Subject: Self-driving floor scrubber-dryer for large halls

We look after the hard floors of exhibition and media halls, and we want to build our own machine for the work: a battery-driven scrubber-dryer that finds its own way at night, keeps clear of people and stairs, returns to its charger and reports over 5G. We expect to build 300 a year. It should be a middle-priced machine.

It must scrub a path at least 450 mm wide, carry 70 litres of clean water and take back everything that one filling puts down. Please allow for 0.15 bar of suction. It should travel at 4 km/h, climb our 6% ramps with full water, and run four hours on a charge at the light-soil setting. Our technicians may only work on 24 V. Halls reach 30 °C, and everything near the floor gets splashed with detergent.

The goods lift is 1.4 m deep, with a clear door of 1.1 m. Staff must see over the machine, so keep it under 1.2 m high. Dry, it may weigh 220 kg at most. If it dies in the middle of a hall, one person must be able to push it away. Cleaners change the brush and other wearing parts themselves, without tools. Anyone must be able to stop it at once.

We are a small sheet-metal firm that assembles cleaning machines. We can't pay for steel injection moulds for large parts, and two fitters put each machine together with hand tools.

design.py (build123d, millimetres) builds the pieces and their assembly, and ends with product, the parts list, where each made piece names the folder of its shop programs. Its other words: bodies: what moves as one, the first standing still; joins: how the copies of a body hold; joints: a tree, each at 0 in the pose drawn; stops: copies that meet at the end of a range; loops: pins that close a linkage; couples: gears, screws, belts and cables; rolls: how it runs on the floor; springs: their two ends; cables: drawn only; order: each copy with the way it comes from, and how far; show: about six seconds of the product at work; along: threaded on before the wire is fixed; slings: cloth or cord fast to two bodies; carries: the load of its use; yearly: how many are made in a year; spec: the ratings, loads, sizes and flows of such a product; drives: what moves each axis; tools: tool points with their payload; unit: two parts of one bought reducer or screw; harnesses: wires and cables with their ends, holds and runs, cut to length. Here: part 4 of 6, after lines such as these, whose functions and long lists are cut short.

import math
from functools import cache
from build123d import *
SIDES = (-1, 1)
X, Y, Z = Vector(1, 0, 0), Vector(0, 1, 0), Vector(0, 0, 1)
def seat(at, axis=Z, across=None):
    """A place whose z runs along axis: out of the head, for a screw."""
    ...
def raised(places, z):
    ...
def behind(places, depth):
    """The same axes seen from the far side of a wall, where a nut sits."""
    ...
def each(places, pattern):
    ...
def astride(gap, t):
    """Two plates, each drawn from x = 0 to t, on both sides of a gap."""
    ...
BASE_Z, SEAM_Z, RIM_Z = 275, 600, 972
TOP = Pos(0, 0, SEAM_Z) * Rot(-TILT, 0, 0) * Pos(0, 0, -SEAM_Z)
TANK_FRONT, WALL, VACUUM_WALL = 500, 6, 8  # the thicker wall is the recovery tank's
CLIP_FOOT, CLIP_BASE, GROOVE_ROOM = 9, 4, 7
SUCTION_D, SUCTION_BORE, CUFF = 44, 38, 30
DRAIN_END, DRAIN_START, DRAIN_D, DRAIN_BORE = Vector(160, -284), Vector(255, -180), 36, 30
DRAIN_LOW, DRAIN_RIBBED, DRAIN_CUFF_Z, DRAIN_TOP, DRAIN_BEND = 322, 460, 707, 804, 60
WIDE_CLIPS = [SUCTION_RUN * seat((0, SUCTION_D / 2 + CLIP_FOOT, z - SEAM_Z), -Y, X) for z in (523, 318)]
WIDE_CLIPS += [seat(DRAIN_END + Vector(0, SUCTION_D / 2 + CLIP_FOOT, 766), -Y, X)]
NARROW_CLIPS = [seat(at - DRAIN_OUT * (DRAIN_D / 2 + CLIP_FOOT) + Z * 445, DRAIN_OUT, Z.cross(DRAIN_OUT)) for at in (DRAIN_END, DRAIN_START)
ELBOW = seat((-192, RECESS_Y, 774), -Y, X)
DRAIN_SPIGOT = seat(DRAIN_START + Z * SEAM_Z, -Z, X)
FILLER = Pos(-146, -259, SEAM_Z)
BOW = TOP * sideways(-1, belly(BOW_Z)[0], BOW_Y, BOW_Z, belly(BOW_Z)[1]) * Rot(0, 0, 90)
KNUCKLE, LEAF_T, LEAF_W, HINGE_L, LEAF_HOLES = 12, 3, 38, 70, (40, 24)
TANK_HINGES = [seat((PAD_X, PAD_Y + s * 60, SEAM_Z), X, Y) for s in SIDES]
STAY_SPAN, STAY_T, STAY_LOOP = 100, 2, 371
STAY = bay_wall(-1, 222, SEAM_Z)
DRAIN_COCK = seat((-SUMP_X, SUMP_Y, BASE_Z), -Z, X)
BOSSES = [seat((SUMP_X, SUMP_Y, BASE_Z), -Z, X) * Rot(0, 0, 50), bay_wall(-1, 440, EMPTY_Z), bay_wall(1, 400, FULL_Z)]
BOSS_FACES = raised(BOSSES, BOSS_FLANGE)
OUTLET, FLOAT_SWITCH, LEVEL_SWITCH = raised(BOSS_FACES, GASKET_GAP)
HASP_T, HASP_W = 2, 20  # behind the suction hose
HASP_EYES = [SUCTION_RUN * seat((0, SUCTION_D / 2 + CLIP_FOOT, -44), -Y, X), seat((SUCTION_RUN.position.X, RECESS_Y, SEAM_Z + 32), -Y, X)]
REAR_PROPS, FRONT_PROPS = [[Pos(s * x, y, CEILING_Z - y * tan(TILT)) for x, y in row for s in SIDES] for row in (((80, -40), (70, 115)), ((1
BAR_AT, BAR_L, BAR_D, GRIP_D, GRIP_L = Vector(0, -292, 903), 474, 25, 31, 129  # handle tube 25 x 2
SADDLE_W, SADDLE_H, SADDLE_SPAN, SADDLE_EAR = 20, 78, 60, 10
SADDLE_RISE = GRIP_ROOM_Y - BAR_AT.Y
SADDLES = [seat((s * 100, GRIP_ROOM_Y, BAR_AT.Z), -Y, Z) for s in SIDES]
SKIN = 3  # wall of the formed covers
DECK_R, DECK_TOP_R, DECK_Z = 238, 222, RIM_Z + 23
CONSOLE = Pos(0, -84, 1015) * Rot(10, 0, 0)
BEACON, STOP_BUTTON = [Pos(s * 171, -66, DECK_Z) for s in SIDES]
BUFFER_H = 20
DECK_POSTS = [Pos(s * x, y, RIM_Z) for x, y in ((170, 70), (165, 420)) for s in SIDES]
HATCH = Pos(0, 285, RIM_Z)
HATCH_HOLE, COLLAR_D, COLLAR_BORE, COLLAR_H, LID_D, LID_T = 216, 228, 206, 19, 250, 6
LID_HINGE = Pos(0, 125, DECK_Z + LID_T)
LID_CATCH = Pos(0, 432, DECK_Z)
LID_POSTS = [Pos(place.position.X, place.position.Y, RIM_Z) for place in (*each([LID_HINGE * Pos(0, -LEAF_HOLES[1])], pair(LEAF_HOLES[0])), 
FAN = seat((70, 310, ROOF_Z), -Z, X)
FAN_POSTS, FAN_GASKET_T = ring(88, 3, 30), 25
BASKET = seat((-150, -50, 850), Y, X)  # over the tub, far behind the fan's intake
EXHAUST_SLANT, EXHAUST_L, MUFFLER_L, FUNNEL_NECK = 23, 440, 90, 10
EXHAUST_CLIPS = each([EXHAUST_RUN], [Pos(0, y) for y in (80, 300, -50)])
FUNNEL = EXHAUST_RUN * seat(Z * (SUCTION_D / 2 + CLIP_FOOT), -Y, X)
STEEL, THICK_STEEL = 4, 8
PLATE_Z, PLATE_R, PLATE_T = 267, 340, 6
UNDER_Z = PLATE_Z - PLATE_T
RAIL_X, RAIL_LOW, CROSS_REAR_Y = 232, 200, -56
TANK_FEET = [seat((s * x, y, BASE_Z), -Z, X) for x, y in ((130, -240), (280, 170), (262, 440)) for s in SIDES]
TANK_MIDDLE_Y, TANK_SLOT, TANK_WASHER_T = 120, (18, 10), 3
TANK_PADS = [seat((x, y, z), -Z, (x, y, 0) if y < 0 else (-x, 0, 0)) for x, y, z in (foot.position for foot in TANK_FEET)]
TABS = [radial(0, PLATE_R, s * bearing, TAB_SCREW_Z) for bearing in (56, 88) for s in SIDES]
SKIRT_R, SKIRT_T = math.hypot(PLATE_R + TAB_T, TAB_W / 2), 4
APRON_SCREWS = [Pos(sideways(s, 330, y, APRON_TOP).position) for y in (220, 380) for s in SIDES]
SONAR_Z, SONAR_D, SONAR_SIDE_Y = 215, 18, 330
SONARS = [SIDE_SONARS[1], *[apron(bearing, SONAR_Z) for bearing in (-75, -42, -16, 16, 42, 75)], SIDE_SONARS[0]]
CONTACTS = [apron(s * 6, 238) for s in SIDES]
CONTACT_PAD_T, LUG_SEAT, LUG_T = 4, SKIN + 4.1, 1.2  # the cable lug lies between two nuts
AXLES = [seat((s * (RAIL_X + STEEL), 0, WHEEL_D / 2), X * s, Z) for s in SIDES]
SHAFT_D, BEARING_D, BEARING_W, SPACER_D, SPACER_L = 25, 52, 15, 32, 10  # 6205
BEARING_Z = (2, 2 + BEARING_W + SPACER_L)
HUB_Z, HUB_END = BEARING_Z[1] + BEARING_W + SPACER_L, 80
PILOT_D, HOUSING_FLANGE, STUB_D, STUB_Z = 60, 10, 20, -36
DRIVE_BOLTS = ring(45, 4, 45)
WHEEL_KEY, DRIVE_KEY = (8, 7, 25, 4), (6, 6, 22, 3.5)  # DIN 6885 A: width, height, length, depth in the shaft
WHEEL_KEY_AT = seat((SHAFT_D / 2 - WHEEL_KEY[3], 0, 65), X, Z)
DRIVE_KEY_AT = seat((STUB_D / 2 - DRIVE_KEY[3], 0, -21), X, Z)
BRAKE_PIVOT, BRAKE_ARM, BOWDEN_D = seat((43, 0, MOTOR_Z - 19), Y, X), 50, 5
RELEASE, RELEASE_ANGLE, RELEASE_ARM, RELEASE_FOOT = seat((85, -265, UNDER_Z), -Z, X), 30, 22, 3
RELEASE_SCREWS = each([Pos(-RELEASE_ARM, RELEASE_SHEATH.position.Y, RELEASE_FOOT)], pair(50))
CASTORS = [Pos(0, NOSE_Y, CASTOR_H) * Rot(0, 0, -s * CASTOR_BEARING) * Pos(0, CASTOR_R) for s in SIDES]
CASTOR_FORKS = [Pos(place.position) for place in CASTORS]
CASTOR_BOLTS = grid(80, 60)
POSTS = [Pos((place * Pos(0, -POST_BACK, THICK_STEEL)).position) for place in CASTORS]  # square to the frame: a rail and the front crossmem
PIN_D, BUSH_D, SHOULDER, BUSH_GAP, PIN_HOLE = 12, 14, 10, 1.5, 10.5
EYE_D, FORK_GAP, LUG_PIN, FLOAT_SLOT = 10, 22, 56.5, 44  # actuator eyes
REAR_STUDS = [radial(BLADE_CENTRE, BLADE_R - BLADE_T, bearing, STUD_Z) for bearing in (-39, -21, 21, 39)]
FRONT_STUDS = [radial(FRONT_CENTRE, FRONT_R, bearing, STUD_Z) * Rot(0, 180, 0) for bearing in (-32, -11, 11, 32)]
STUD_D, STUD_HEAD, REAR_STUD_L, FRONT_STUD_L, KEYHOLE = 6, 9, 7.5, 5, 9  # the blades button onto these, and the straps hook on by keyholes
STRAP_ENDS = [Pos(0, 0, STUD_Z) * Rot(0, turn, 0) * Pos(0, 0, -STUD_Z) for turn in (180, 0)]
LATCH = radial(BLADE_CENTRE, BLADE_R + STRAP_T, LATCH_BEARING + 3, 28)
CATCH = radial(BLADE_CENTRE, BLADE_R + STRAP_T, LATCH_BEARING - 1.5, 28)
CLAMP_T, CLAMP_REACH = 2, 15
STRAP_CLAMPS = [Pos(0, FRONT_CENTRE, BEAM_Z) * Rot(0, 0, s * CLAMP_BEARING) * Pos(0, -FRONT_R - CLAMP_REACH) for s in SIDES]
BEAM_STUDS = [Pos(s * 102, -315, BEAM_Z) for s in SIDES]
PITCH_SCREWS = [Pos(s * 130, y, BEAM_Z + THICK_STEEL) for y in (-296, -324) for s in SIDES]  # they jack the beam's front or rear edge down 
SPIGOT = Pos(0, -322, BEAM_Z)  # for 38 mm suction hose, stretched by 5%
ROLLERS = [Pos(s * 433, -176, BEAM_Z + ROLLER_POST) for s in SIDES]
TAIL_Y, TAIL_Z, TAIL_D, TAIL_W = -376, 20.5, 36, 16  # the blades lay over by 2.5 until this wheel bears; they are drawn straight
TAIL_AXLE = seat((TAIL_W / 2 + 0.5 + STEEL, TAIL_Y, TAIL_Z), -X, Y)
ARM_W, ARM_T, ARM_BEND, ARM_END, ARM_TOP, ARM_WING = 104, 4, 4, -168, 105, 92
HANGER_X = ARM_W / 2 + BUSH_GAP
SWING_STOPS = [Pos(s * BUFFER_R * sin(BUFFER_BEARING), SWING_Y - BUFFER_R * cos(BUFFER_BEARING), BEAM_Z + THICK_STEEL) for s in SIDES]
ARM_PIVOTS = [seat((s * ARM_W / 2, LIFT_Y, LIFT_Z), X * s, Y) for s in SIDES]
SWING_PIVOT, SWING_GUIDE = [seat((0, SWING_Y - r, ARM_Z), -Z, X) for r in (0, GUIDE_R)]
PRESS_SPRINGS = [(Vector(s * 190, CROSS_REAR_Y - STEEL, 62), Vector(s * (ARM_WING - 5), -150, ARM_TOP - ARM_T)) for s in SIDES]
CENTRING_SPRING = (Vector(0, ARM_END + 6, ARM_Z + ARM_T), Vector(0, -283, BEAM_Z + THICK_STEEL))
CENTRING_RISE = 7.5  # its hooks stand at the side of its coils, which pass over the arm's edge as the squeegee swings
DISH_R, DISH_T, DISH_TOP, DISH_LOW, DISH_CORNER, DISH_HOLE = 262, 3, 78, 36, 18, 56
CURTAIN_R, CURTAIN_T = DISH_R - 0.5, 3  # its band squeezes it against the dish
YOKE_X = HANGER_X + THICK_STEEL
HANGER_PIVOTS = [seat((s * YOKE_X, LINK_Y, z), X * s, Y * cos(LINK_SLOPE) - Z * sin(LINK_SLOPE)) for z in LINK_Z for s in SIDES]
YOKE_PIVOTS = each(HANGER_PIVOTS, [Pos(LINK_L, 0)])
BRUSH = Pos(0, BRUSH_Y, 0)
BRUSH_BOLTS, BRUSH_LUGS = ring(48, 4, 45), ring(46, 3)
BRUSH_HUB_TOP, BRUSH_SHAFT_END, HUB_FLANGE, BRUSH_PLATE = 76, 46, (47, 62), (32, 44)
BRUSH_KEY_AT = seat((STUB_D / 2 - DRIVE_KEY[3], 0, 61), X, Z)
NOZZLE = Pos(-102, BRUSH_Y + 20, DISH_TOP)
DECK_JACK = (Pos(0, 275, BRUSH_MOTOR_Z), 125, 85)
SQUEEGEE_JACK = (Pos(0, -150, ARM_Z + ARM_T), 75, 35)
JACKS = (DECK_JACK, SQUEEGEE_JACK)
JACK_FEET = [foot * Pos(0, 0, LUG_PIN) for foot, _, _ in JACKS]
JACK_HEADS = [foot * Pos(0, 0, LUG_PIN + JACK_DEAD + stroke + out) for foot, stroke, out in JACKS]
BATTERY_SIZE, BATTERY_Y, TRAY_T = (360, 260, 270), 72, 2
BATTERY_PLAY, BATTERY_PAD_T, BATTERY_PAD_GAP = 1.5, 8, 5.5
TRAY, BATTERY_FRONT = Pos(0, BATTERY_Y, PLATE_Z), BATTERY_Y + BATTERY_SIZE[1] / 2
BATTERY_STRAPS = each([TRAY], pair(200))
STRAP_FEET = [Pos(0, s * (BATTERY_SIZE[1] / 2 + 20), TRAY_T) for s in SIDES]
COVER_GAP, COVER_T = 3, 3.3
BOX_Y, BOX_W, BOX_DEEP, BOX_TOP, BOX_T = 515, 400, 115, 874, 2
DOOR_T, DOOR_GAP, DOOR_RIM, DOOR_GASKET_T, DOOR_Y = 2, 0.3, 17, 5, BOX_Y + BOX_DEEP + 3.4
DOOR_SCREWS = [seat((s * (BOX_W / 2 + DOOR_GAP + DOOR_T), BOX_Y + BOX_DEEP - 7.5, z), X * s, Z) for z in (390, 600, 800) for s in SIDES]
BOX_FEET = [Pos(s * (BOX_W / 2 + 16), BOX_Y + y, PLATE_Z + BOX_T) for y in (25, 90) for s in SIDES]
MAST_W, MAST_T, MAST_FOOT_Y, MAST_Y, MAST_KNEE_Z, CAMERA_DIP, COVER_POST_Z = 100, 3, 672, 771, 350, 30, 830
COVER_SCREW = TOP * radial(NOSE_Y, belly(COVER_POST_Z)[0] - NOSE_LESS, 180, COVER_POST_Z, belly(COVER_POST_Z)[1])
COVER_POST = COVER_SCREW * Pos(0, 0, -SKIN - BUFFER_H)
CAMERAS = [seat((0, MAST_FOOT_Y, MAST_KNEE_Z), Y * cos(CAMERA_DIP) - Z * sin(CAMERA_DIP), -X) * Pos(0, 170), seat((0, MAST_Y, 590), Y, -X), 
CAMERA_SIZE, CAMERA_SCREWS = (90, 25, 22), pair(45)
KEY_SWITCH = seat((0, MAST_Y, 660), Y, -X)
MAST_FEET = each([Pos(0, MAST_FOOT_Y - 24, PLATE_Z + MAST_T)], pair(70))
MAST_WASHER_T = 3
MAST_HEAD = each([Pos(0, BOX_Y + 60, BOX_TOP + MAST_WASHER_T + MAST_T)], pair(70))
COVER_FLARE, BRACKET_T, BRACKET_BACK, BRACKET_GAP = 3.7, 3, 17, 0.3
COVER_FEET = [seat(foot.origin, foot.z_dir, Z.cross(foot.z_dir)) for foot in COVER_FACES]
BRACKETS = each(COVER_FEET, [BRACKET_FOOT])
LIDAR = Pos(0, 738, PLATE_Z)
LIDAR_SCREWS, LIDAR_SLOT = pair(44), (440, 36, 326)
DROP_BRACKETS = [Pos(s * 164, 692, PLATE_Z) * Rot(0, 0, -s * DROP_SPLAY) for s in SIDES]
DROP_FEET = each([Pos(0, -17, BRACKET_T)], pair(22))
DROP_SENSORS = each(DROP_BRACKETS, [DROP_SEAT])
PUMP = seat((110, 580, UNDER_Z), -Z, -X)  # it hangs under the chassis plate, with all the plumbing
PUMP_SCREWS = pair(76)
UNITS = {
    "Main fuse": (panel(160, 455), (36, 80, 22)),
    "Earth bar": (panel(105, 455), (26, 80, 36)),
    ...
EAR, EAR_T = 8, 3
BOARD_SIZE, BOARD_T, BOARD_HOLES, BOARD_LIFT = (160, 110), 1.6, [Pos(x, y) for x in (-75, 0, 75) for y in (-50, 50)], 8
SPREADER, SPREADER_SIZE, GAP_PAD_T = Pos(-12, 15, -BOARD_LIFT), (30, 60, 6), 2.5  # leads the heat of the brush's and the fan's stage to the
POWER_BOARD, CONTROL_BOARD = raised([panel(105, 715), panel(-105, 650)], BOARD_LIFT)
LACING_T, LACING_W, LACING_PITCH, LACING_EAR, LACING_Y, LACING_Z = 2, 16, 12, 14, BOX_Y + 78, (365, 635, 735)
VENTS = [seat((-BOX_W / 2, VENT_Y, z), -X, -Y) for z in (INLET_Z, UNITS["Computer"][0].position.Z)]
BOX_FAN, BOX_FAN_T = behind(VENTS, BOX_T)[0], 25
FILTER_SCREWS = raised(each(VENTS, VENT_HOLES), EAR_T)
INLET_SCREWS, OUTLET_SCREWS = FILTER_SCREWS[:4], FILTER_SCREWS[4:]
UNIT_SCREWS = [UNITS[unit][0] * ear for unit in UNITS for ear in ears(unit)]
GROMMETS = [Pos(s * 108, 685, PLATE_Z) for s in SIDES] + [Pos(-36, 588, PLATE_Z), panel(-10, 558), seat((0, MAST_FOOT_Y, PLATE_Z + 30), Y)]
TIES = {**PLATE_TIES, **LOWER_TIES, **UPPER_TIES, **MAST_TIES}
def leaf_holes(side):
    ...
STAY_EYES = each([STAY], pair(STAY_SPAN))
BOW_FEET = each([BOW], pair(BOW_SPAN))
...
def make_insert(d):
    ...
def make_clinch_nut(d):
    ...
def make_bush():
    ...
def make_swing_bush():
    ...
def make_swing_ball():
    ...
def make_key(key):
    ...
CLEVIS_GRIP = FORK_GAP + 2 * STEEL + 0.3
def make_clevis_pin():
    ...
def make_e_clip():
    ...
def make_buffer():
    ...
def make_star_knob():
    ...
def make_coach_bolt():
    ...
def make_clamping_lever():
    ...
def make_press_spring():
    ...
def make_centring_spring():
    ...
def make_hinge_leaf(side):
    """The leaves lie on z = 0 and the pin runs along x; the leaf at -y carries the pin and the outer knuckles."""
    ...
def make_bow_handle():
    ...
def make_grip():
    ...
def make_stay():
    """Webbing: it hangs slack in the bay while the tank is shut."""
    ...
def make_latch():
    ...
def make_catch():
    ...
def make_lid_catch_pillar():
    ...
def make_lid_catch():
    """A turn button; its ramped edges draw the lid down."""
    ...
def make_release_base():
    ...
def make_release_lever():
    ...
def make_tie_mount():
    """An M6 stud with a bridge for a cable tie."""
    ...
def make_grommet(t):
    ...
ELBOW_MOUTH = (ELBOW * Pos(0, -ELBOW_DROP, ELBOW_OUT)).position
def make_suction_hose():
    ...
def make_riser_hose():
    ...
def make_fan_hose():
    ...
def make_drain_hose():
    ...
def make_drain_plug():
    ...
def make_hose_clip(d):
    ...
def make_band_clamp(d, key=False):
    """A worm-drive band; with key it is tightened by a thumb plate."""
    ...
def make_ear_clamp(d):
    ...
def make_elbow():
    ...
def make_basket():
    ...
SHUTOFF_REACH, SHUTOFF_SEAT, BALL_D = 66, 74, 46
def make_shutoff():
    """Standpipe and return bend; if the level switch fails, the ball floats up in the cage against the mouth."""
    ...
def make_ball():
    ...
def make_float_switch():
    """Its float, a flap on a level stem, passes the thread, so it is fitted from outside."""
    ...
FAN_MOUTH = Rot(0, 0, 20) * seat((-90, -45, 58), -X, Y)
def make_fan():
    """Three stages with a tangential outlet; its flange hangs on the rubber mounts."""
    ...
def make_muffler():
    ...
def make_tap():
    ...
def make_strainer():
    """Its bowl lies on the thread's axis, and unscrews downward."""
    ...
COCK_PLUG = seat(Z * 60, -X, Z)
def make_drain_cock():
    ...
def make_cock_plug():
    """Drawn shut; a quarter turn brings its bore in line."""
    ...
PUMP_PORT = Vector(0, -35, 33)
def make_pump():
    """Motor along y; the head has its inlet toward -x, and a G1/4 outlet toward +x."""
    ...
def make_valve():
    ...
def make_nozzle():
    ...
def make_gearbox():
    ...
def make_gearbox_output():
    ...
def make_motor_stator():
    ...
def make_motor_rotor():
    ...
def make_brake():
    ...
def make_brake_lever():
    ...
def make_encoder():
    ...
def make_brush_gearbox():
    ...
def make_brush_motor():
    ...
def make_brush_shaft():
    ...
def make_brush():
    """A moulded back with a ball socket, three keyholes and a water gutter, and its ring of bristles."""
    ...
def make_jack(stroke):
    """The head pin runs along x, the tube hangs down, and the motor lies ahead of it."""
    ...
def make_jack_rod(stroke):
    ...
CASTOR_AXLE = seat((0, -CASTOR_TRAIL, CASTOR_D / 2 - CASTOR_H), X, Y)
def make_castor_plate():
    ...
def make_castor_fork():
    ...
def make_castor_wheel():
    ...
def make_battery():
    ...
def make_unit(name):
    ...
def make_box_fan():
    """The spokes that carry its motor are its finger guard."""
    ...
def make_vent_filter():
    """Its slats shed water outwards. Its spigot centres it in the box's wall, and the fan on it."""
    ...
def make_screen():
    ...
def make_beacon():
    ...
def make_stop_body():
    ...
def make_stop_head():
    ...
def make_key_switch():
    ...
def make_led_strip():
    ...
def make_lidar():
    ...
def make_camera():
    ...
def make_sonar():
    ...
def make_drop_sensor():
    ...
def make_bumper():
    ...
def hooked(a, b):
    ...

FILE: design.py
CLEVIS_PINS = each(JACK_HEADS + JACK_FEET, [seat(X * (FORK_GAP / 2 + STEEL), X, -Z)])
VALVE = seat(PUMP_PORT + X * 40, X, Y)
SKIRT_SCREWS, COVER_SCREWS, WASHER_T = raised(TABS, SKIRT_R + SKIRT_T - PLATE_R), raised(COVER_FEET + [COVER_SCREW], COVER_T - SKIN), 1.6
SHUTOFF = Pos(FAN.position + Z * VACUUM_WALL) * Rot(0, 0, -40)
SWING_CENTRE, BRAKE_LEVERS = SWING_PIVOT * Pos(0, 0, SHOULDER / 2), each(AXLES, [BRAKE_PIVOT])

# Where the copies stand; a piece that isn't listed is drawn in its place
PLACES = {
    # Chassis
    "Rail": astride(2 * RAIL_X, STEEL),
    "Hanger": astride(2 * HANGER_X, THICK_STEEL),
    "Axle web": [seat((s * (RAIL_X + YOKE_X) / 2, 80, 117), -Y, X) for s in SIDES],
    "Deck gallows": astride(FORK_GAP, STEEL),
    "Squeegee bridge": astride(FORK_GAP, STEEL),
    "Castor post": POSTS,
    "Castor foot": CASTORS,
    "Skirt tab": TABS,
    "Battery tray": [TRAY],
    "Tie mount": list(TIES.values()),
    "Plate grommet": GROMMETS[:3],
    "Box grommet": GROMMETS[3:4],
    "Mast grommet": GROMMETS[4:],
    # Drive wheels and castors
    "Gearbox": AXLES,
    "Gearbox output": AXLES,
    "Motor stator": AXLES,
    "Motor rotor": AXLES,
    "Motor brake": AXLES,
    "Brake lever": BRAKE_LEVERS,
    "Motor encoder": AXLES,
    "Bearing housing": AXLES,
    "Bearing outer ring": each(AXLES, [Pos(0, 0, z) for z in BEARING_Z]),
    "Bearing inner ring": each(AXLES, [Pos(0, 0, z) for z in BEARING_Z]),
    "Spacer": each(AXLES, [Pos(0, 0, z + BEARING_W) for z in BEARING_Z]),
    "Shaft seal": raised(AXLES, HUB_Z - 9),
    "Wheel shaft": AXLES,
    "Drive key": each(AXLES, [DRIVE_KEY_AT]),
    "Wheel key": each(AXLES, [WHEEL_KEY_AT]),
    "Drive screw": raised(each(AXLES, DRIVE_BOLTS), HOUSING_FLANGE),
    "Wheel centre": AXLES,
    "Tyre": AXLES,
    "Wheel washer": raised(AXLES, HUB_END),
    "Wheel nut": raised(AXLES, HUB_END + 6),
    "Release base": [RELEASE],
    "Release lever": [RELEASE],
    "Release screw": each([RELEASE], RELEASE_SCREWS),
    "Castor plate": CASTORS,
    "Castor fork": CASTOR_FORKS,
    "Castor wheel": each(CASTOR_FORKS, [CASTOR_AXLE]),
    "Castor bolt": behind(each(CASTORS, CASTOR_BOLTS), 3),
    # Brush deck
    "Link": HANGER_PIVOTS,
    "Link bush": HANGER_PIVOTS + YOKE_PIVOTS,
    "Hanger pivot": HANGER_PIVOTS,
    "Hanger nut": behind(HANGER_PIVOTS, THICK_STEEL),
    "Yoke pivot": YOKE_PIVOTS,
    "Yoke nut": behind(YOKE_PIVOTS, STEEL),
    "Lift lug": each([foot for foot, _, _ in JACKS], astride(FORK_GAP, STEEL)),
    "Brush dish": [BRUSH],
    "Splash curtain": [BRUSH],
    "Curtain band": raised([BRUSH * Rot(0, 0, -90)], DISH_LOW + 12),  # its thumb plate is reached from the left, but strikes the band as it turns: a toggle latch must take its place
    "Brush gearbox": [BRUSH],
    "Brush motor": [BRUSH],
    "Brush shaft": [BRUSH],
    "Brush motor screw": behind(DISH_HOLES, DISH_T),
    "Brush key": [BRUSH * BRUSH_KEY_AT],
    "Brush hub": [BRUSH],
    "Driving screw": behind(each([BRUSH], BRUSH_LUGS), -HUB_FLANGE[0]),
    "Hub washer": behind([BRUSH], 1 - BRUSH_SHAFT_END),
    "Hub screw": behind([BRUSH], 5 - BRUSH_SHAFT_END),
    "Brush": [BRUSH],
    "Nozzle": [NOZZLE],
    "Deck actuator": JACK_HEADS[:1],
    "Deck actuator rod": JACK_FEET[:1],
    "Clevis pin": CLEVIS_PINS,
    "Clevis clip": behind(CLEVIS_PINS, CLEVIS_GRIP),
    # Squeegee
    "Squeegee actuator": JACK_HEADS[1:],
    "Squeegee actuator rod": JACK_FEET[1:],
    "Arm bush": ARM_PIVOTS,
    "Swing bush": [SWING_CENTRE],
    "Swing ball": [SWING_CENTRE],
    "Arm pivot": ARM_PIVOTS,
    "Arm nut": behind(ARM_PIVOTS, ARM_T),
    "Swing pivot": [SWING_PIVOT, SWING_GUIDE],
    "Swing nut": behind([SWING_PIVOT, SWING_GUIDE], ARM_T),
    "Thrust washer": [SWING_GUIDE],
    "Swing stop": SWING_STOPS,
    "Pitch screw": PITCH_SCREWS,
    "Press spring": [hooked(*hooks) for hooks in PRESS_SPRINGS],
    "Centring spring": [Pos(0, 0, CENTRING_RISE) * hooked(*CENTRING_SPRING)],
    "Beam nut": behind(BEAM_STUDS + STRAP_CLAMPS, STEEL),
    "Suction spigot": [SPIGOT],
    "Roller post": ROLLERS,
    "Tail lug": each([Pos(0, TAIL_Y, TAIL_Z)], astride(TAIL_W + 1, STEEL)),
    "Strap end": STRAP_ENDS,
    "Strap screw": REAR_STUDS,
    "Front strap screw": FRONT_STUDS,
    "Strap latch": [LATCH],
    "Strap catch": [CATCH],
    "Strap clamp": STRAP_CLAMPS,
    "Clamp knob": raised(STRAP_CLAMPS, CLAMP_T),
    "Beam knob": raised(BEAM_STUDS, THICK_STEEL),
    "End roller": ROLLERS,
    "Roller sleeve": ROLLERS,
    "Roller knob": raised(ROLLERS, SHOULDER + 2),
    "Tail wheel": raised([TAIL_AXLE], TAIL_AXLE.position.X),
    "Tail sleeve": raised([TAIL_AXLE], STEEL),
    "Tail screw": raised([TAIL_AXLE], 2 * TAIL_AXLE.position.X),
    "Tail lever": behind([TAIL_AXLE], 0),
    # Solution tank and water feed
    "Foot insert": TANK_FEET,
    "Lower insert": LOWER_INSERTS,
    "Tank pad": TANK_PADS,
    "Tank washer": raised(TANK_FEET, BASE_Z - UNDER_Z),
    "Tank bolt": raised(TANK_FEET, BASE_Z - UNDER_Z + TANK_WASHER_T),
    "Filler neck": [FILLER],
    "Filler cap": [FILLER],
    "Tank boss": BOSSES,
    "Boss gasket": BOSS_FACES,
    "Float switch": [FLOAT_SWITCH],
    "Tap": [OUTLET],
    "Strainer": [OUTLET],
    "Drain cock": [DRAIN_COCK],
    "Cock plug": [DRAIN_COCK * COCK_PLUG],
    "Pump": [PUMP],
    "Pump screw": raised(each([PUMP], PUMP_SCREWS), 4),
    "Water valve": [PUMP * VALVE],
    "Hinge base leaf": TANK_HINGES + [TOP * LID_HINGE],
    "Hinge moving leaf": TANK_HINGES + [TOP * LID_HINGE],
    "Lower hinge screw": raised(each(TANK_HINGES, leaf_holes(-1)), LEAF_T),
    "Upper hinge screw": raised(each(TANK_HINGES, leaf_holes(1)), LEAF_T),
    "Tank stay": [STAY],
    "Stay screw": raised(STAY_EYES, STAY_T),
    "Hasp screw": raised(HASP_EYES, HASP_T),
    # Recovery tank, vacuum and hoses
    "Saddle insert": SADDLE_FEET,
    "Upper insert": UPPER_INSERTS,
    "Rear prop": REAR_PROPS,
    "Front prop": FRONT_PROPS,
    "Hatch collar": [TOP * HATCH],
    "Drain spigot": [DRAIN_SPIGOT],
    "Inlet elbow": [ELBOW],
    "Debris basket": [BASKET],
    "Float shutoff": [SHUTOFF],
    "Float ball": [SHUTOFF * Pos(-SHUTOFF_REACH, 0, 5 + BALL_D / 2)],
    "Intake filter": [SHUTOFF * Pos(-SHUTOFF_REACH, 0, 5)],
    "Level switch": [LEVEL_SWITCH],
    "Fan mount": each([FAN], FAN_POSTS),
    "Fan gasket": [FAN],
    "Vacuum fan": [FAN],
    "Fan screw": raised(each([FAN], FAN_POSTS), BUFFER_H + 3),
    "Muffler": [FAN * FAN_MOUTH],
    "Exhaust funnel": [FUNNEL],
    "Exhaust hose": behind([FUNNEL], FUNNEL_NECK),
    "Exhaust clip": EXHAUST_CLIPS,
    "Exhaust screw": raised(EXHAUST_CLIPS, CLIP_BASE),
    "Bow handle": [BOW],
    "Bow screw": raised(BOW_FEET, 4),
    "Wide clip": WIDE_CLIPS,
    "Narrow clip": NARROW_CLIPS,
    "Clip screw": raised(NARROW_CLIPS + WIDE_CLIPS, CLIP_BASE),
    "Suction clamp": [Pos(ELBOW_MOUTH - Z * 9)],
    "Drain clamp": [Pos(DRAIN_START + Z * (SEAM_Z - 16))],
    "Drain plug": [Pos(DRAIN_END + Z * DRAIN_TOP)],
    # Column and handlebar
    "Handlebar": [seat(BAR_AT, X)],
    "Grip": [seat(BAR_AT + X * s * BAR_L / 2, X * s) for s in SIDES],
    "Saddle": SADDLES,
    "Saddle cap": raised(SADDLES, SADDLE_RISE),
    "Saddle screw": raised(SADDLE_FEET, SADDLE_RISE + SADDLE_EAR),
    # Top deck
    "Top deck": [TOP],
    "Deck post": each([TOP], DECK_POSTS + LID_POSTS),
    "Deck screw": each([TOP], raised(DECK_POSTS, BUFFER_H + SKIN)),
    "Screen": [TOP * CONSOLE],
    "Beacon": [TOP * BEACON],
    "Stop button body": [TOP * STOP_BUTTON],
    "Stop button head": [TOP * STOP_BUTTON],
    "Panel nut": each([TOP], behind([BEACON, STOP_BUTTON], SKIN)),
    "Hinge pad": [TOP * LID_HINGE],
    "Lid": [TOP],
    "Lid seal": [TOP * Pos(0, HATCH.position.Y, DECK_Z)],
    "Lid screw": each([TOP], raised(each([LID_HINGE], leaf_holes(-1) + leaf_holes(1)), LEAF_T)),
    "Lid nut": each([TOP], behind(each([LID_HINGE], leaf_holes(1)), LID_T)),
    "Lid catch pillar": [TOP * LID_CATCH],
    "Lid catch": [TOP * LID_CATCH],
    # Battery and electronics
    "Battery": raised([TRAY], TRAY_T),
    "Battery pad": raised(BATTERY_STRAPS, TRAY_T + BATTERY_SIZE[2] + BATTERY_PAD_GAP - BATTERY_PAD_T),
    "Battery strap": BATTERY_STRAPS,
    "Battery screw": each(BATTERY_STRAPS, STRAP_FEET),
    "Box screw": BOX_FEET,
    "Clinch nut": behind(UNIT_SCREWS, EAR_T + BOX_T) + behind(DOOR_SCREWS, DOOR_T + DOOR_GAP + BOX_T) + behind(OUTLET_SCREWS, EAR_T + BOX_T),
    "Standoff": BOARD_POSTS,
    "Vent filter": VENTS,
    "Box fan": [BOX_FAN],
    "Filter screw": FILTER_SCREWS,
    "Air duct": raised(VENTS[:1], EAR_T),
    "Main fuse": [UNITS["Main fuse"][0]],
    "Earth bar": [UNITS["Earth bar"][0]],
    "Contactor": [UNITS["Contactor"][0]],
    "Traction driver": [UNITS["Traction driver"][0]],
    "Safety relay": [UNITS["Safety relay"][0]],
    "Converter": [UNITS["Converter"][0]],
    "Modem": [UNITS["Modem"][0]],
    "Computer": [UNITS["Computer"][0]],
    "Unit screw": UNIT_SCREWS,
    "Heat spreader": [POWER_BOARD * SPREADER],
    "Gap pad": raised([POWER_BOARD * SPREADER], SPREADER_SIZE[2]),
    "Power board": [POWER_BOARD],
    "Control board": [CONTROL_BOARD],
    "Board screw": raised(BOARD_POSTS, BOX_T + BOARD_LIFT + BOARD_T),
    "Lacing bar": [seat((0, LACING_Y, z), -Y, X) for z in LACING_Z],
    "Door screw": DOOR_SCREWS,
    "Lacing screw": LACING_SCREWS + FLOOR_SCREWS,
    "Lacing nut": behind(LACING_SCREWS + FLOOR_SCREWS, BOX_T + LACING_T),
    "Mast foot screw": MAST_FEET,
    "Mast washer": behind(MAST_HEAD, MAST_T),
    "Mast head screw": MAST_HEAD,
    "Mast nut": behind(MAST_HEAD, MAST_T + MAST_WASHER_T + BOX_T),
    "Depth camera": CAMERAS,
    "Camera screw": behind(each(CAMERAS, CAMERA_SCREWS), MAST_T),
    "Key switch": [KEY_SWITCH],
    "Key switch nut": behind([KEY_SWITCH], MAST_T),
    "Lidar": [LIDAR],
    "Lidar screw": behind(each([LIDAR], LIDAR_SCREWS), PLATE_T),
    "Drop sensor": DROP_SENSORS,
    "Drop bracket": DROP_BRACKETS,
    "Drop screw": each(DROP_BRACKETS, DROP_FEET),
    # Skirts and front cover
    "Cover washer": APRON_SCREWS + SKIRT_SCREWS + COVER_SCREWS,
    "Rear skirt screw": raised(SKIRT_SCREWS, WASHER_T),
    "Wheel cover": HUBCAPS,
    "Front skirt screw": raised(APRON_SCREWS, WASHER_T),
    "Sonar": SONARS,
    "Sonar nut": behind(SONARS[:1], SKIN + 0.03) + behind(SONARS[1:-1], SKIN + 0.3) + behind(SONARS[-1:], SKIN + 0.03),
    "Contact pad": CONTACTS,
    "Charging contact": raised(CONTACTS, CONTACT_PAD_T),
    "Contact back nut": behind(CONTACTS, LUG_SEAT - 4),
    "Contact nut": behind(CONTACTS, LUG_SEAT + LUG_T),
    "Cover bracket": COVER_FEET,
    "Bracket nut": behind(COVER_FEET, SKIN + BRACKET_GAP + BRACKET_T),
    "Bracket screw": raised(BRACKETS, BRACKET_T),
    "Cover post": [COVER_POST],
    "Post nut": behind([COVER_POST], MAST_T),
    "Cover screw": raised(COVER_SCREWS, WASHER_T),
}

if __name__ == "__main__":
    chassis_plate = make_chassis_plate()
    rail = make_rail()
    rear_crossmember = make_rear_crossmember()
    front_crossmember = make_front_crossmember()
    hanger = make_hanger()
    axle_web = make_axle_web()
    deck_gallows = make_deck_gallows()
    squeegee_bridge = make_squeegee_bridge()
    castor_post = make_castor_post()
    castor_foot = make_castor_foot()
    skirt_tab = make_skirt_tab()
    battery_tray = make_battery_tray()
    tie_mount = make_tie_mount()
    plate_grommet = make_grommet(PLATE_T)
    box_grommet = make_grommet(BOX_T)
    mast_grommet = make_grommet(MAST_T)
    gearbox = make_gearbox()
    gearbox_output = make_gearbox_output()
    motor_stator = make_motor_stator()
    motor_rotor = make_motor_rotor()
    brake = make_brake()
    brake_lever = make_brake_lever()
    encoder = make_encoder()
    bearing_housing = make_bearing_housing()
    bearing_outer_ring = make_bearing_ring(33.8, BEARING_D)
    bearing_inner_ring = make_bearing_ring(SHAFT_D, 33.6)
    spacer = make_spacer()
    shaft_seal = make_ring(SPACER_D, BEARING_D, 7)
    wheel_shaft = make_wheel_shaft()
    drive_key = make_key(DRIVE_KEY)
    wheel_key = make_key(WHEEL_KEY)
    cap_screw_m8x25 = make_cap_screw(8, 25)
    wheel_centre = make_wheel_centre()
    tyre = make_tyre()
    wheel_washer = make_ring(17, 40, 6)
    lock_nut_m16 = make_lock_nut(16)
    release_base = make_release_base()
    release_lever = make_release_lever()
    castor_plate = make_castor_plate()
    castor_fork = make_castor_fork()
    castor_wheel = make_castor_wheel()
    castor_bolt = make_hex_bolt(12)
    link = make_link()
    bush = make_bush()
    hanger_pivot = make_shoulder_screw(PIN_D, SHOULDER)
    hanger_nut = make_nut(10, 16, 5)
    lock_nut_m10 = make_lock_nut(10)
    yoke = make_yoke()
    lift_lug = make_lift_lug()
    brush_dish = make_brush_dish()
    splash_curtain = make_splash_curtain()
    curtain_band = make_band_clamp(2 * (CURTAIN_R + CURTAIN_T), True)
    brush_gearbox = make_brush_gearbox()
    brush_motor = make_brush_motor()
    brush_shaft = make_brush_shaft()
    cap_screw_m8x20 = make_cap_screw(8, 20)
    brush_hub = make_brush_hub()
    driving_screw = make_shoulder_screw(10, 16)
    hub_washer = make_ring(8.4, 28, 4)
    brush = make_brush()
    nozzle = make_nozzle()
    deck_actuator = make_jack(DECK_JACK[1])
    deck_actuator_rod = make_jack_rod(DECK_JACK[1])
    clevis_pin = make_clevis_pin()
    e_clip = make_e_clip()
    squeegee_actuator = make_jack(SQUEEGEE_JACK[1])
    squeegee_actuator_rod = make_jack_rod(SQUEEGEE_JACK[1])
    squeegee_arm = make_squeegee_arm()
    swing_bush = make_swing_bush()
    swing_ball = make_swing_ball()
    thrust_washer = make_ring(PIN_D + 0.2, 24, 1)
    swing_plate = make_swing_plate()
    buffer = make_buffer()
    set_screw = make_set_screw()
    press_spring = make_press_spring()
    centring_spring = make_centring_spring()
    beam_top = make_beam_top()
    beam_rear_wall = make_beam_rear_wall()
    beam_front_wall = make_beam_front_wall()
    beam_nut = make_weld_nut()
    suction_spigot = make_suction_spigot()
    roller_post = make_roller_post()
    tail_lug = make_tail_lug()
    rear_blade = make_rear_blade()
    front_blade = make_front_blade()
    long_strap = make_long_strap()
    short_strap = make_short_strap()
    strap_end = make_strap_end()
    front_strap = make_front_strap()
    strap_screw = make_strap_screw(REAR_STUD_L)
    front_strap_screw = make_strap_screw(FRONT_STUD_L)
    latch = make_latch()
    catch = make_catch()
    strap_clamp = make_strap_clamp()
    star_knob = make_star_knob()
    end_roller = make_end_roller()
    roller_sleeve = make_roller_sleeve()
    tail_wheel = make_tail_wheel()
    tail_sleeve = make_ring(6.2, 10, TAIL_W + 1)
    tail_screw = make_coach_bolt()
    tail_lever = make_clamping_lever()
    lock_nut_m6 = make_lock_nut(6)
    solution_tank = make_solution_tank()
    insert_m8 = make_insert(8)
    insert_m6 = make_insert(6)
    tank_pad = make_tank_pad()
    tank_washer = make_ring(9, 28, TANK_WASHER_T)
    tank_bolt = make_hex_bolt(30)
    filler_neck = make_filler_neck()
    filler_cap = make_filler_cap()
    tank_boss = make_tank_boss()
    boss_gasket = make_boss_gasket()
    float_switch = make_float_switch()
    tap = make_tap()
    strainer = make_strainer()
    drain_cock = make_drain_cock()
    cock_plug = make_cock_plug()
    pump = make_pump()
    button_screw_m6x10 = make_button_screw(6, 10)
    valve = make_valve()

    hinge_base_leaf = make_hinge_leaf(-1)
    hinge_moving_leaf = make_hinge_leaf(1)
    button_screw_m6x16 = make_button_screw(6, 16)
    stay = make_stay()
    tank_hasp = make_tank_hasp()
    recovery_tank = make_recovery_tank()
    rear_prop = make_rear_prop()
    front_prop = make_front_prop()
    hatch_collar = make_hatch_collar()
    drain_spigot = make_drain_spigot()
    elbow = make_elbow()
    riser_hose = make_riser_hose()
    basket = make_basket()
    shutoff = make_shutoff()
    ball = make_ball()
    intake_filter = make_ring(BALL_D + 7, BALL_D + 28, SHUTOFF_SEAT - 8)
    fan_gasket = make_fan_gasket()
    fan = make_fan()
    muffler = make_muffler()
    fan_hose = make_fan_hose()
    exhaust_funnel = make_exhaust_funnel()
    exhaust_hose = make_ring(SUCTION_BORE, SUCTION_D, EXHAUST_L)
    bow_handle = make_bow_handle()
    wide_clip = make_hose_clip(SUCTION_D)
    narrow_clip = make_hose_clip(DRAIN_D)
    suction_hose = make_suction_hose()
    suction_clamp = make_band_clamp(SUCTION_D + 4, True)
    drain_hose = make_drain_hose()
    drain_clamp = make_ear_clamp(DRAIN_D - 0.8)
    drain_plug = make_drain_plug()
    column = make_column()
    handlebar = make_handlebar()
    grip = make_grip()
    saddle = make_saddle()
    saddle_cap = make_saddle_cap()
    cap_screw_m8x90 = make_cap_screw(8, 90)
    top_deck = make_top_deck()
    screen = make_screen()
    beacon = make_beacon()
    stop_body = make_stop_body()
    stop_head = make_stop_head()
    panel_nut = make_nut(22, 27, 4)
    lid_hinge_pad = make_hinge_pad()
    lid = make_lid()
    lid_seal = make_lid_seal()
    lid_catch_pillar = make_lid_catch_pillar()
    lid_catch = make_lid_catch()
    button_screw_m6x20 = make_button_screw(6, 20)
    battery = make_battery()
    battery_pad = make_battery_pad()
    battery_strap = make_battery_strap()
    electronics_box = make_electronics_box()
    clinch_nut = make_clinch_nut(4)
    standoff = make_ring(3, 4.2, BOARD_LIFT + BOX_T)
    vent_filter = make_vent_filter()
    box_fan = make_box_fan()
    air_duct = make_air_duct()
    main_fuse = make_unit("Main fuse")
    earth_bar = make_unit("Earth bar")
    contactor = make_unit("Contactor")
    traction_driver = make_unit("Traction driver")
    safety_relay = make_unit("Safety relay")
    converter = make_unit("Converter")
    modem = make_unit("Modem")
    computer = make_unit("Computer")
    button_screw_m4x8 = make_button_screw(4, 8)
    heat_spreader = make_heat_spreader()
    gap_pad = make_gap_pad()
    power_board = make_power_board()
    control_board = make_control_board()
    button_screw_m3x6 = make_button_screw(3, 6)
    lacing_bar = make_lacing_bar()
    box_floor = make_box_floor()
    cable_seal = make_cable_seal()
    box_door = make_box_door()
    door_gasket = make_door_gasket()
    button_screw_m4x10 = make_button_screw(4, 10)
    lock_nut_m4 = make_lock_nut(4)
    sensor_mast = make_sensor_mast()
    mast_washer = make_ring(6.4, 19, MAST_WASHER_T)
    camera = make_camera()
    key_switch = make_key_switch()
    lidar = make_lidar()
    button_screw_m4x12 = make_button_screw(4, 12)
    drop_sensor = make_drop_sensor()
    drop_bracket = make_drop_bracket()
    rear_skirt = make_rear_skirt()
    cover_washer = make_ring(6.4, 18, WASHER_T)
    button_screw_m6x12 = make_button_screw(6, 12)
    light_lens = make_light_lens()
    led_strip = make_led_strip()
    wheel_cover = make_wheel_cover()
    front_skirt = make_front_skirt()
    low_screw = make_low_screw()
    sonar = make_sonar()
    sonar_nut = make_nut(SONAR_D, 24, 4)
    contact_pad = make_contact_pad()
    charging_contact = make_charging_contact()
    contact_back_nut = make_nut(8, 13, 4)
    lock_nut_m8 = make_lock_nut(8)
    bumper = make_bumper()
    cover_bracket = make_cover_bracket()
    bracket_nut = make_clinch_nut(6)
    front_cover = make_front_cover()
    assembly = Compound(children=[
        Location() * chassis_plate,  # Chassis plate-1
        *[place * rail for place in PLACES["Rail"]],  # Rail
        Location() * rear_crossmember,  # Rear crossmember-1
        Location() * front_crossmember,  # Front crossmember-1
        *[place * hanger for place in PLACES["Hanger"]],  # Hanger
        *[place * axle_web for place in PLACES["Axle web"]],  # Axle web
        *[place * deck_gallows for place in PLACES["Deck gallows"]],  # Deck gallows
        *[place * squeegee_bridge for place in PLACES["Squeegee bridge"]],  # Squeegee bridge
        *[place * castor_post for place in PLACES["Castor post"]],  # Castor post
        *[place * castor_foot for place in PLACES["Castor foot"]],  # Castor foot
        *[place * skirt_tab for place in PLACES["Skirt tab"]],  # Skirt tab
        *[place * battery_tray for place in PLACES["Battery tray"]],  # Battery tray
        *[place * tie_mount for place in PLACES["Tie mount"]],  # Tie mount
        *[place * plate_grommet for place in PLACES["Plate grommet"]],  # Plate grommet
        *[place * box_grommet for place in PLACES["Box grommet"]],  # Box grommet
        *[place * mast_grommet for place in PLACES["Mast grommet"]],  # Mast grommet
        *[place * gearbox for place in PLACES["Gearbox"]],  # Gearbox
        *[place * gearbox_output for place in PLACES["Gearbox output"]],  # Gearbox output
        *[place * motor_stator for place in PLACES["Motor stator"]],  # Motor stator
        *[place * motor_rotor for place in PLACES["Motor rotor"]],  # Motor rotor
        *[place * brake for place in PLACES["Motor brake"]],  # Motor brake
        *[place * brake_lever for place in PLACES["Brake lever"]],  # Brake lever
        *[place * encoder for place in PLACES["Motor encoder"]],  # Motor encoder
        *[place * bearing_housing for place in PLACES["Bearing housing"]],  # Bearing housing
        *[place * bearing_outer_ring for place in PLACES["Bearing outer ring"]],  # Bearing outer ring
        *[place * bearing_inner_ring for place in PLACES["Bearing inner ring"]],  # Bearing inner ring
        *[place * spacer for place in PLACES["Spacer"]],  # Spacer
        *[place * shaft_seal for place in PLACES["Shaft seal"]],  # Shaft seal
        *[place * wheel_shaft for place in PLACES["Wheel shaft"]],  # Wheel shaft
        *[place * drive_key for place in PLACES["Drive key"]],  # Drive key
        *[place * wheel_key for place in PLACES["Wheel key"]],  # Wheel key
        *[place * cap_screw_m8x25 for place in PLACES["Drive screw"]],  # Drive screw
        *[place * wheel_centre for place in PLACES["Wheel centre"]],  # Wheel centre
        *[place * tyre for place in PLACES["Tyre"]],  # Tyre
        *[place * wheel_washer for place in PLACES["Wheel washer"]],  # Wheel washer
        *[place * lock_nut_m16 for place in PLACES["Wheel nut"]],  # Wheel nut
        *[place * release_base for place in PLACES["Release base"]],  # Release base
        *[place * release_lever for place in PLACES["Release lever"]],  # Release lever
        *[place * button_screw_m6x10 for place in PLACES["Release screw"]],  # Release screw
        *[place * castor_plate for place in PLACES["Castor plate"]],  # Castor plate
        *[place * castor_fork for place in PLACES["Castor fork"]],  # Castor fork
        *[place * castor_wheel for place in PLACES["Castor wheel"]],  # Castor wheel
        *[place * castor_bolt for place in PLACES["Castor bolt"]],  # Castor bolt
        *[place * link for place in PLACES["Link"]],  # Link
        *[place * bush for place in PLACES["Link bush"]],  # Link bush
        *[place * hanger_pivot for place in PLACES["Hanger pivot"]],  # Hanger pivot
        *[place * hanger_nut for place in PLACES["Hanger nut"]],  # Hanger nut
        *[place * hanger_pivot for place in PLACES["Yoke pivot"]],  # Yoke pivot
        *[place * lock_nut_m10 for place in PLACES["Yoke nut"]],  # Yoke nut
        Location() * yoke,  # Yoke-1
        *[place * lift_lug for place in PLACES["Lift lug"]],  # Lift lug
        *[place * brush_dish for place in PLACES["Brush dish"]],  # Brush dish
        *[place * splash_curtain for place in PLACES["Splash curtain"]],  # Splash curtain
        *[place * curtain_band for place in PLACES["Curtain band"]],  # Curtain band
        *[place * brush_gearbox for place in PLACES["Brush gearbox"]],  # Brush gearbox
        *[place * brush_motor for place in PLACES["Brush motor"]],  # Brush motor
        *[place * brush_shaft for place in PLACES["Brush shaft"]],  # Brush shaft
        *[place * cap_screw_m8x20 for place in PLACES["Brush motor screw"]],  # Brush motor screw
        *[place * drive_key for place in PLACES["Brush key"]],  # Brush key
        *[place * brush_hub for place in PLACES["Brush hub"]],  # Brush hub
        *[place * driving_screw for place in PLACES["Driving screw"]],  # Driving screw
        *[place * hub_washer for place in PLACES["Hub washer"]],  # Hub washer
        *[place * cap_screw_m8x20 for place in PLACES["Hub screw"]],  # Hub screw
        *[place * brush for place in PLACES["Brush"]],  # Brush
        *[place * nozzle for place in PLACES["Nozzle"]],  # Nozzle
        *[place * deck_actuator for place in PLACES["Deck actuator"]],  # Deck actuator
        *[place * deck_actuator_rod for place in PLACES["Deck actuator rod"]],  # Deck actuator rod
        *[place * clevis_pin for place in PLACES["Clevis pin"]],  # Clevis pin
        *[place * e_clip for place in PLACES["Clevis clip"]],  # Clevis clip
        *[place * squeegee_actuator for place in PLACES["Squeegee actuator"]],  # Squeegee actuator
        *[place * squeegee_actuator_rod for place in PLACES["Squeegee actuator rod"]],  # Squeegee actuator rod
        Location() * squeegee_arm,  # Squeegee arm-1
        *[place * bush for place in PLACES["Arm bush"]],  # Arm bush
        *[place * swing_bush for place in PLACES["Swing bush"]],  # Swing bush
        *[place * swing_ball for place in PLACES["Swing ball"]],  # Swing ball
        *[place * hanger_pivot for place in PLACES["Arm pivot"]],  # Arm pivot
        *[place * lock_nut_m10 for place in PLACES["Arm nut"]],  # Arm nut
        *[place * hanger_pivot for place in PLACES["Swing pivot"]],  # Swing pivot
        *[place * lock_nut_m10 for place in PLACES["Swing nut"]],  # Swing nut
        *[place * thrust_washer for place in PLACES["Thrust washer"]],  # Thrust washer
        Location() * swing_plate,  # Swing plate-1
        *[place * buffer for place in PLACES["Swing stop"]],  # Swing stop
        *[place * set_screw for place in PLACES["Pitch screw"]],  # Pitch screw
        *[place * press_spring for place in PLACES["Press spring"]],  # Press spring
        *[place * centring_spring for place in PLACES["Centring spring"]],  # Centring spring
        Location() * beam_top,  # Beam top-1
        Location() * beam_rear_wall,  # Beam rear wall-1
        Location() * beam_front_wall,  # Beam front wall-1
        *[place * beam_nut for place in PLACES["Beam nut"]],  # Beam nut
        *[place * suction_spigot for place in PLACES["Suction spigot"]],  # Suction spigot
        *[place * roller_post for place in PLACES["Roller post"]],  # Roller post
        *[place * tail_lug for place in PLACES["Tail lug"]],  # Tail lug
        Location() * rear_blade,  # Rear blade-1
        Location() * front_blade,  # Front blade-1
        Location() * long_strap,  # Long strap-1
        Location() * short_strap,  # Short strap-1
        *[place * strap_end for place in PLACES["Strap end"]],  # Strap end
        Location() * front_strap,  # Front strap-1
        *[place * strap_screw for place in PLACES["Strap screw"]],  # Strap screw
        *[place * front_strap_screw for place in PLACES["Front strap screw"]],  # Front strap screw
        *[place * latch for place in PLACES["Strap latch"]],  # Strap latch
        *[place * catch for place in PLACES["Strap catch"]],  # Strap catch
        *[place * strap_clamp for place in PLACES["Strap clamp"]],  # Strap clamp
        *[place * star_knob for place in PLACES["Clamp knob"]],  # Clamp knob
        *[place * star_knob for place in PLACES["Beam knob"]],  # Beam knob
        *[place * end_roller for place in PLACES["End roller"]],  # End roller
        *[place * roller_sleeve for place in PLACES["Roller sleeve"]],  # Roller sleeve
        *[place * star_knob for place in PLACES["Roller knob"]],  # Roller knob
        *[place * tail_wheel for place in PLACES["Tail wheel"]],  # Tail wheel
        *[place * tail_sleeve for place in PLACES["Tail sleeve"]],  # Tail sleeve
        *[place * tail_screw for place in PLACES["Tail screw"]],  # Tail screw
        *[place * tail_lever for place in PLACES["Tail lever"]],  # Tail lever
        Location() * solution_tank,  # Solution tank-1
        *[place * insert_m8 for place in PLACES["Foot insert"]],  # Foot insert
        *[place * insert_m6 for place in PLACES["Lower insert"]],  # Lower insert
        *[place * tank_pad for place in PLACES["Tank pad"]],  # Tank pad
        *[place * tank_washer for place in PLACES["Tank washer"]],  # Tank washer
        *[place * tank_bolt for place in PLACES["Tank bolt"]],  # Tank bolt
        *[place * filler_neck for place in PLACES["Filler neck"]],  # Filler neck
        *[place * filler_cap for place in PLACES["Filler cap"]],  # Filler cap
        *[place * tank_boss for place in PLACES["Tank boss"]],  # Tank boss
        *[place * boss_gasket for place in PLACES["Boss gasket"]],  # Boss gasket
        *[place * float_switch for place in PLACES["Float switch"]],  # Float switch
        *[place * tap for place in PLACES["Tap"]],  # Tap
        *[place * strainer for place in PLACES["Strainer"]],  # Strainer
        *[place * drain_cock for place in PLACES["Drain cock"]],  # Drain cock
        *[place * cock_plug for place in PLACES["Cock plug"]],  # Cock plug
        *[place * pump for place in PLACES["Pump"]],  # Pump
        *[place * button_screw_m6x10 for place in PLACES["Pump screw"]],  # Pump screw
        *[place * valve for place in PLACES["Water valve"]],  # Water valve
        *[place * hinge_base_leaf for place in PLACES["Hinge base leaf"]],  # Hinge base leaf
        *[place * hinge_moving_leaf for place in PLACES["Hinge moving leaf"]],  # Hinge moving leaf
        *[place * button_screw_m6x16 for place in PLACES["Lower hinge screw"]],  # Lower hinge screw
        *[place * button_screw_m6x16 for place in PLACES["Upper hinge screw"]],  # Upper hinge screw
        *[place * stay for place in PLACES["Tank stay"]],  # Tank stay
        *[place * button_screw_m6x16 for place in PLACES["Stay screw"]],  # Stay screw
        Location() * tank_hasp,  # Tank hasp-1
        *[place * button_screw_m6x16 for place in PLACES["Hasp screw"]],  # Hasp screw
        Location() * recovery_tank,  # Recovery tank-1
        *[place * insert_m8 for place in PLACES["Saddle insert"]],  # Saddle insert
        *[place * insert_m6 for place in PLACES["Upper insert"]],  # Upper insert
        *[place * rear_prop for place in PLACES["Rear prop"]],  # Rear prop
        *[place * front_prop for place in PLACES["Front prop"]],  # Front prop
        *[place * hatch_collar for place in PLACES["Hatch collar"]],  # Hatch collar
        *[place * drain_spigot for place in PLACES["Drain spigot"]],  # Drain spigot
        *[place * elbow for place in PLACES["Inlet elbow"]],  # Inlet elbow
        Location() * riser_hose,  # Riser hose-1
        *[place * basket for place in PLACES["Debris basket"]],  # Debris basket
        *[place * shutoff for place in PLACES["Float shutoff"]],  # Float shutoff
        *[place * ball for place in PLACES["Float ball"]],  # Float ball
        *[place * intake_filter for place in PLACES["Intake filter"]],  # Intake filter
        *[place * float_switch for place in PLACES["Level switch"]],  # Level switch
        *[place * buffer for place in PLACES["Fan mount"]],  # Fan mount
        *[place * fan_gasket for place in PLACES["Fan gasket"]],  # Fan gasket
        *[place * fan for place in PLACES["Vacuum fan"]],  # Vacuum fan
        *[place * button_screw_m6x10 for place in PLACES["Fan screw"]],  # Fan screw
        *[place * muffler for place in PLACES["Muffler"]],  # Muffler
        Location() * fan_hose,  # Fan hose-1
        *[place * exhaust_funnel for place in PLACES["Exhaust funnel"]],  # Exhaust funnel
        *[place * exhaust_hose for place in PLACES["Exhaust hose"]],  # Exhaust hose
        *[place * wide_clip for place in PLACES["Exhaust clip"]],  # Exhaust clip
        *[place * button_screw_m6x16 for place in PLACES["Exhaust screw"]],  # Exhaust screw
        *[place * bow_handle for place in PLACES["Bow handle"]],  # Bow handle
        *[place * button_screw_m6x16 for place in PLACES["Bow screw"]],  # Bow screw
        *[place * wide_clip for place in PLACES["Wide clip"]],  # Wide clip
        *[place * narrow_clip for place in PLACES["Narrow clip"]],  # Narrow clip
        *[place * button_screw_m6x16 for place in PLACES["Clip screw"]],  # Clip screw
        Location() * suction_hose,  # Suction hose-1
        *[place * suction_clamp for place in PLACES["Suction clamp"]],  # Suction clamp
        Location() * drain_hose,  # Drain hose-1
        *[place * drain_clamp for place in PLACES["Drain clamp"]],  # Drain clamp
        *[place * drain_plug for place in PLACES["Drain plug"]],  # Drain plug
        Location() * column,  # Column-1
        *[place * handlebar for place in PLACES["Handlebar"]],  # Handlebar
        *[place * grip for place in PLACES["Grip"]],  # Grip
        *[place * saddle for place in PLACES["Saddle"]],  # Saddle
        *[place * saddle_cap for place in PLACES["Saddle cap"]],  # Saddle cap
        *[place * cap_screw_m8x90 for place in PLACES["Saddle screw"]],  # Saddle screw
        *[place * top_deck for place in PLACES["Top deck"]],  # Top deck
        *[place * buffer for place in PLACES["Deck post"]],  # Deck post
        *[place * button_screw_m6x10 for place in PLACES["Deck screw"]],  # Deck screw
        *[place * screen for place in PLACES["Screen"]],  # Screen
        *[place * beacon for place in PLACES["Beacon"]],  # Beacon
        *[place * stop_body for place in PLACES["Stop button body"]],  # Stop button body
        *[place * stop_head for place in PLACES["Stop button head"]],  # Stop button head
        *[place * panel_nut for place in PLACES["Panel nut"]],  # Panel nut
        *[place * lid_hinge_pad for place in PLACES["Hinge pad"]],  # Hinge pad
        *[place * lid for place in PLACES["Lid"]],  # Lid
        *[place * lid_seal for place in PLACES["Lid seal"]],  # Lid seal
        *[place * button_screw_m6x20 for place in PLACES["Lid screw"]],  # Lid screw
        *[place * lock_nut_m6 for place in PLACES["Lid nut"]],  # Lid nut
        *[place * lid_catch_pillar for place in PLACES["Lid catch pillar"]],  # Lid catch pillar
        *[place * lid_catch for place in PLACES["Lid catch"]],  # Lid catch
        *[place * battery for place in PLACES["Battery"]],  # Battery
        *[place * battery_pad for place in PLACES["Battery pad"]],  # Battery pad
        *[place * battery_strap for place in PLACES["Battery strap"]],  # Battery strap
        *[place * button_screw_m6x10 for place in PLACES["Battery screw"]],  # Battery screw
        Location() * electronics_box,  # Electronics box-1
        *[place * button_screw_m6x10 for place in PLACES["Box screw"]],  # Box screw
        *[place * clinch_nut for place in PLACES["Clinch nut"]],  # Clinch nut
        *[place * standoff for place in PLACES["Standoff"]],  # Standoff
        *[place * vent_filter for place in PLACES["Vent filter"]],  # Vent filter
        *[place * box_fan for place in PLACES["Box fan"]],  # Box fan
        *[place * button_screw_m4x12 for place in PLACES["Filter screw"]],  # Filter screw
        *[place * air_duct for place in PLACES["Air duct"]],  # Air duct
        *[place * main_fuse for place in PLACES["Main fuse"]],  # Main fuse
        *[place * earth_bar for place in PLACES["Earth bar"]],  # Earth bar
        *[place * contactor for place in PLACES["Contactor"]],  # Contactor
        *[place * traction_driver for place in PLACES["Traction driver"]],  # Traction driver
        *[place * safety_relay for place in PLACES["Safety relay"]],  # Safety relay
        *[place * converter for place in PLACES["Converter"]],  # Converter
        *[place * modem for place in PLACES["Modem"]],  # Modem
        *[place * computer for place in PLACES["Computer"]],  # Computer
        *[place * button_screw_m4x8 for place in PLACES["Unit screw"]],  # Unit screw
        *[place * heat_spreader for place in PLACES["Heat spreader"]],  # Heat spreader
        *[place * gap_pad for place in PLACES["Gap pad"]],  # Gap pad
        *[place * power_board for place in PLACES["Power board"]],  # Power board
        *[place * control_board for place in PLACES["Control board"]],  # Control board
        *[place * button_screw_m3x6 for place in PLACES["Board screw"]],  # Board screw
        *[place * lacing_bar for place in PLACES["Lacing bar"]],  # Lacing bar
        Location() * box_floor,  # Box floor-1
        Location() * cable_seal,  # Cable seal-1
        Location() * box_door,  # Box door-1
        Location() * door_gasket,  # Door gasket-1
        *[place * button_screw_m4x8 for place in PLACES["Door screw"]],  # Door screw
        *[place * button_screw_m4x10 for place in PLACES["Lacing screw"]],  # Lacing screw
        *[place * lock_nut_m4 for place in PLACES["Lacing nut"]],  # Lacing nut
        Location() * sensor_mast,  # Sensor mast-1
        *[place * button_screw_m6x10 for place in PLACES["Mast foot screw"]],  # Mast foot screw
        *[place * mast_washer for place in PLACES["Mast washer"]],  # Mast washer
        *[place * button_screw_m6x20 for place in PLACES["Mast head screw"]],  # Mast head screw
        *[place * lock_nut_m6 for place in PLACES["Mast nut"]],  # Mast nut
        *[place * camera for place in PLACES["Depth camera"]],  # Depth camera
        *[place * button_screw_m4x10 for place in PLACES["Camera screw"]],  # Camera screw
        *[place * key_switch for place in PLACES["Key switch"]],  # Key switch
        *[place * panel_nut for place in PLACES["Key switch nut"]],  # Key switch nut
        *[place * lidar for place in PLACES["Lidar"]],  # Lidar
        *[place * button_screw_m4x12 for place in PLACES["Lidar screw"]],  # Lidar screw
        *[place * drop_sensor for place in PLACES["Drop sensor"]],  # Drop sensor
        *[place * drop_bracket for place in PLACES["Drop bracket"]],  # Drop bracket
        *[place * button_screw_m6x10 for place in PLACES["Drop screw"]],  # Drop screw
        Location() * rear_skirt,  # Rear skirt-1
        *[place * cover_washer for place in PLACES["Cover washer"]],  # Cover washer
        *[place * button_screw_m6x12 for place in PLACES["Rear skirt screw"]],  # Rear skirt screw
        Location() * light_lens,  # Light lens-1
        Location() * led_strip,  # Light strip-1
        *[place * wheel_cover for place in PLACES["Wheel cover"]],  # Wheel cover
        Location() * front_skirt,  # Front skirt-1
        *[place * low_screw for place in PLACES["Front skirt screw"]],  # Front skirt screw
        *[place * sonar for place in PLACES["Sonar"]],  # Sonar
        *[place * sonar_nut for place in PLACES["Sonar nut"]],  # Sonar nut
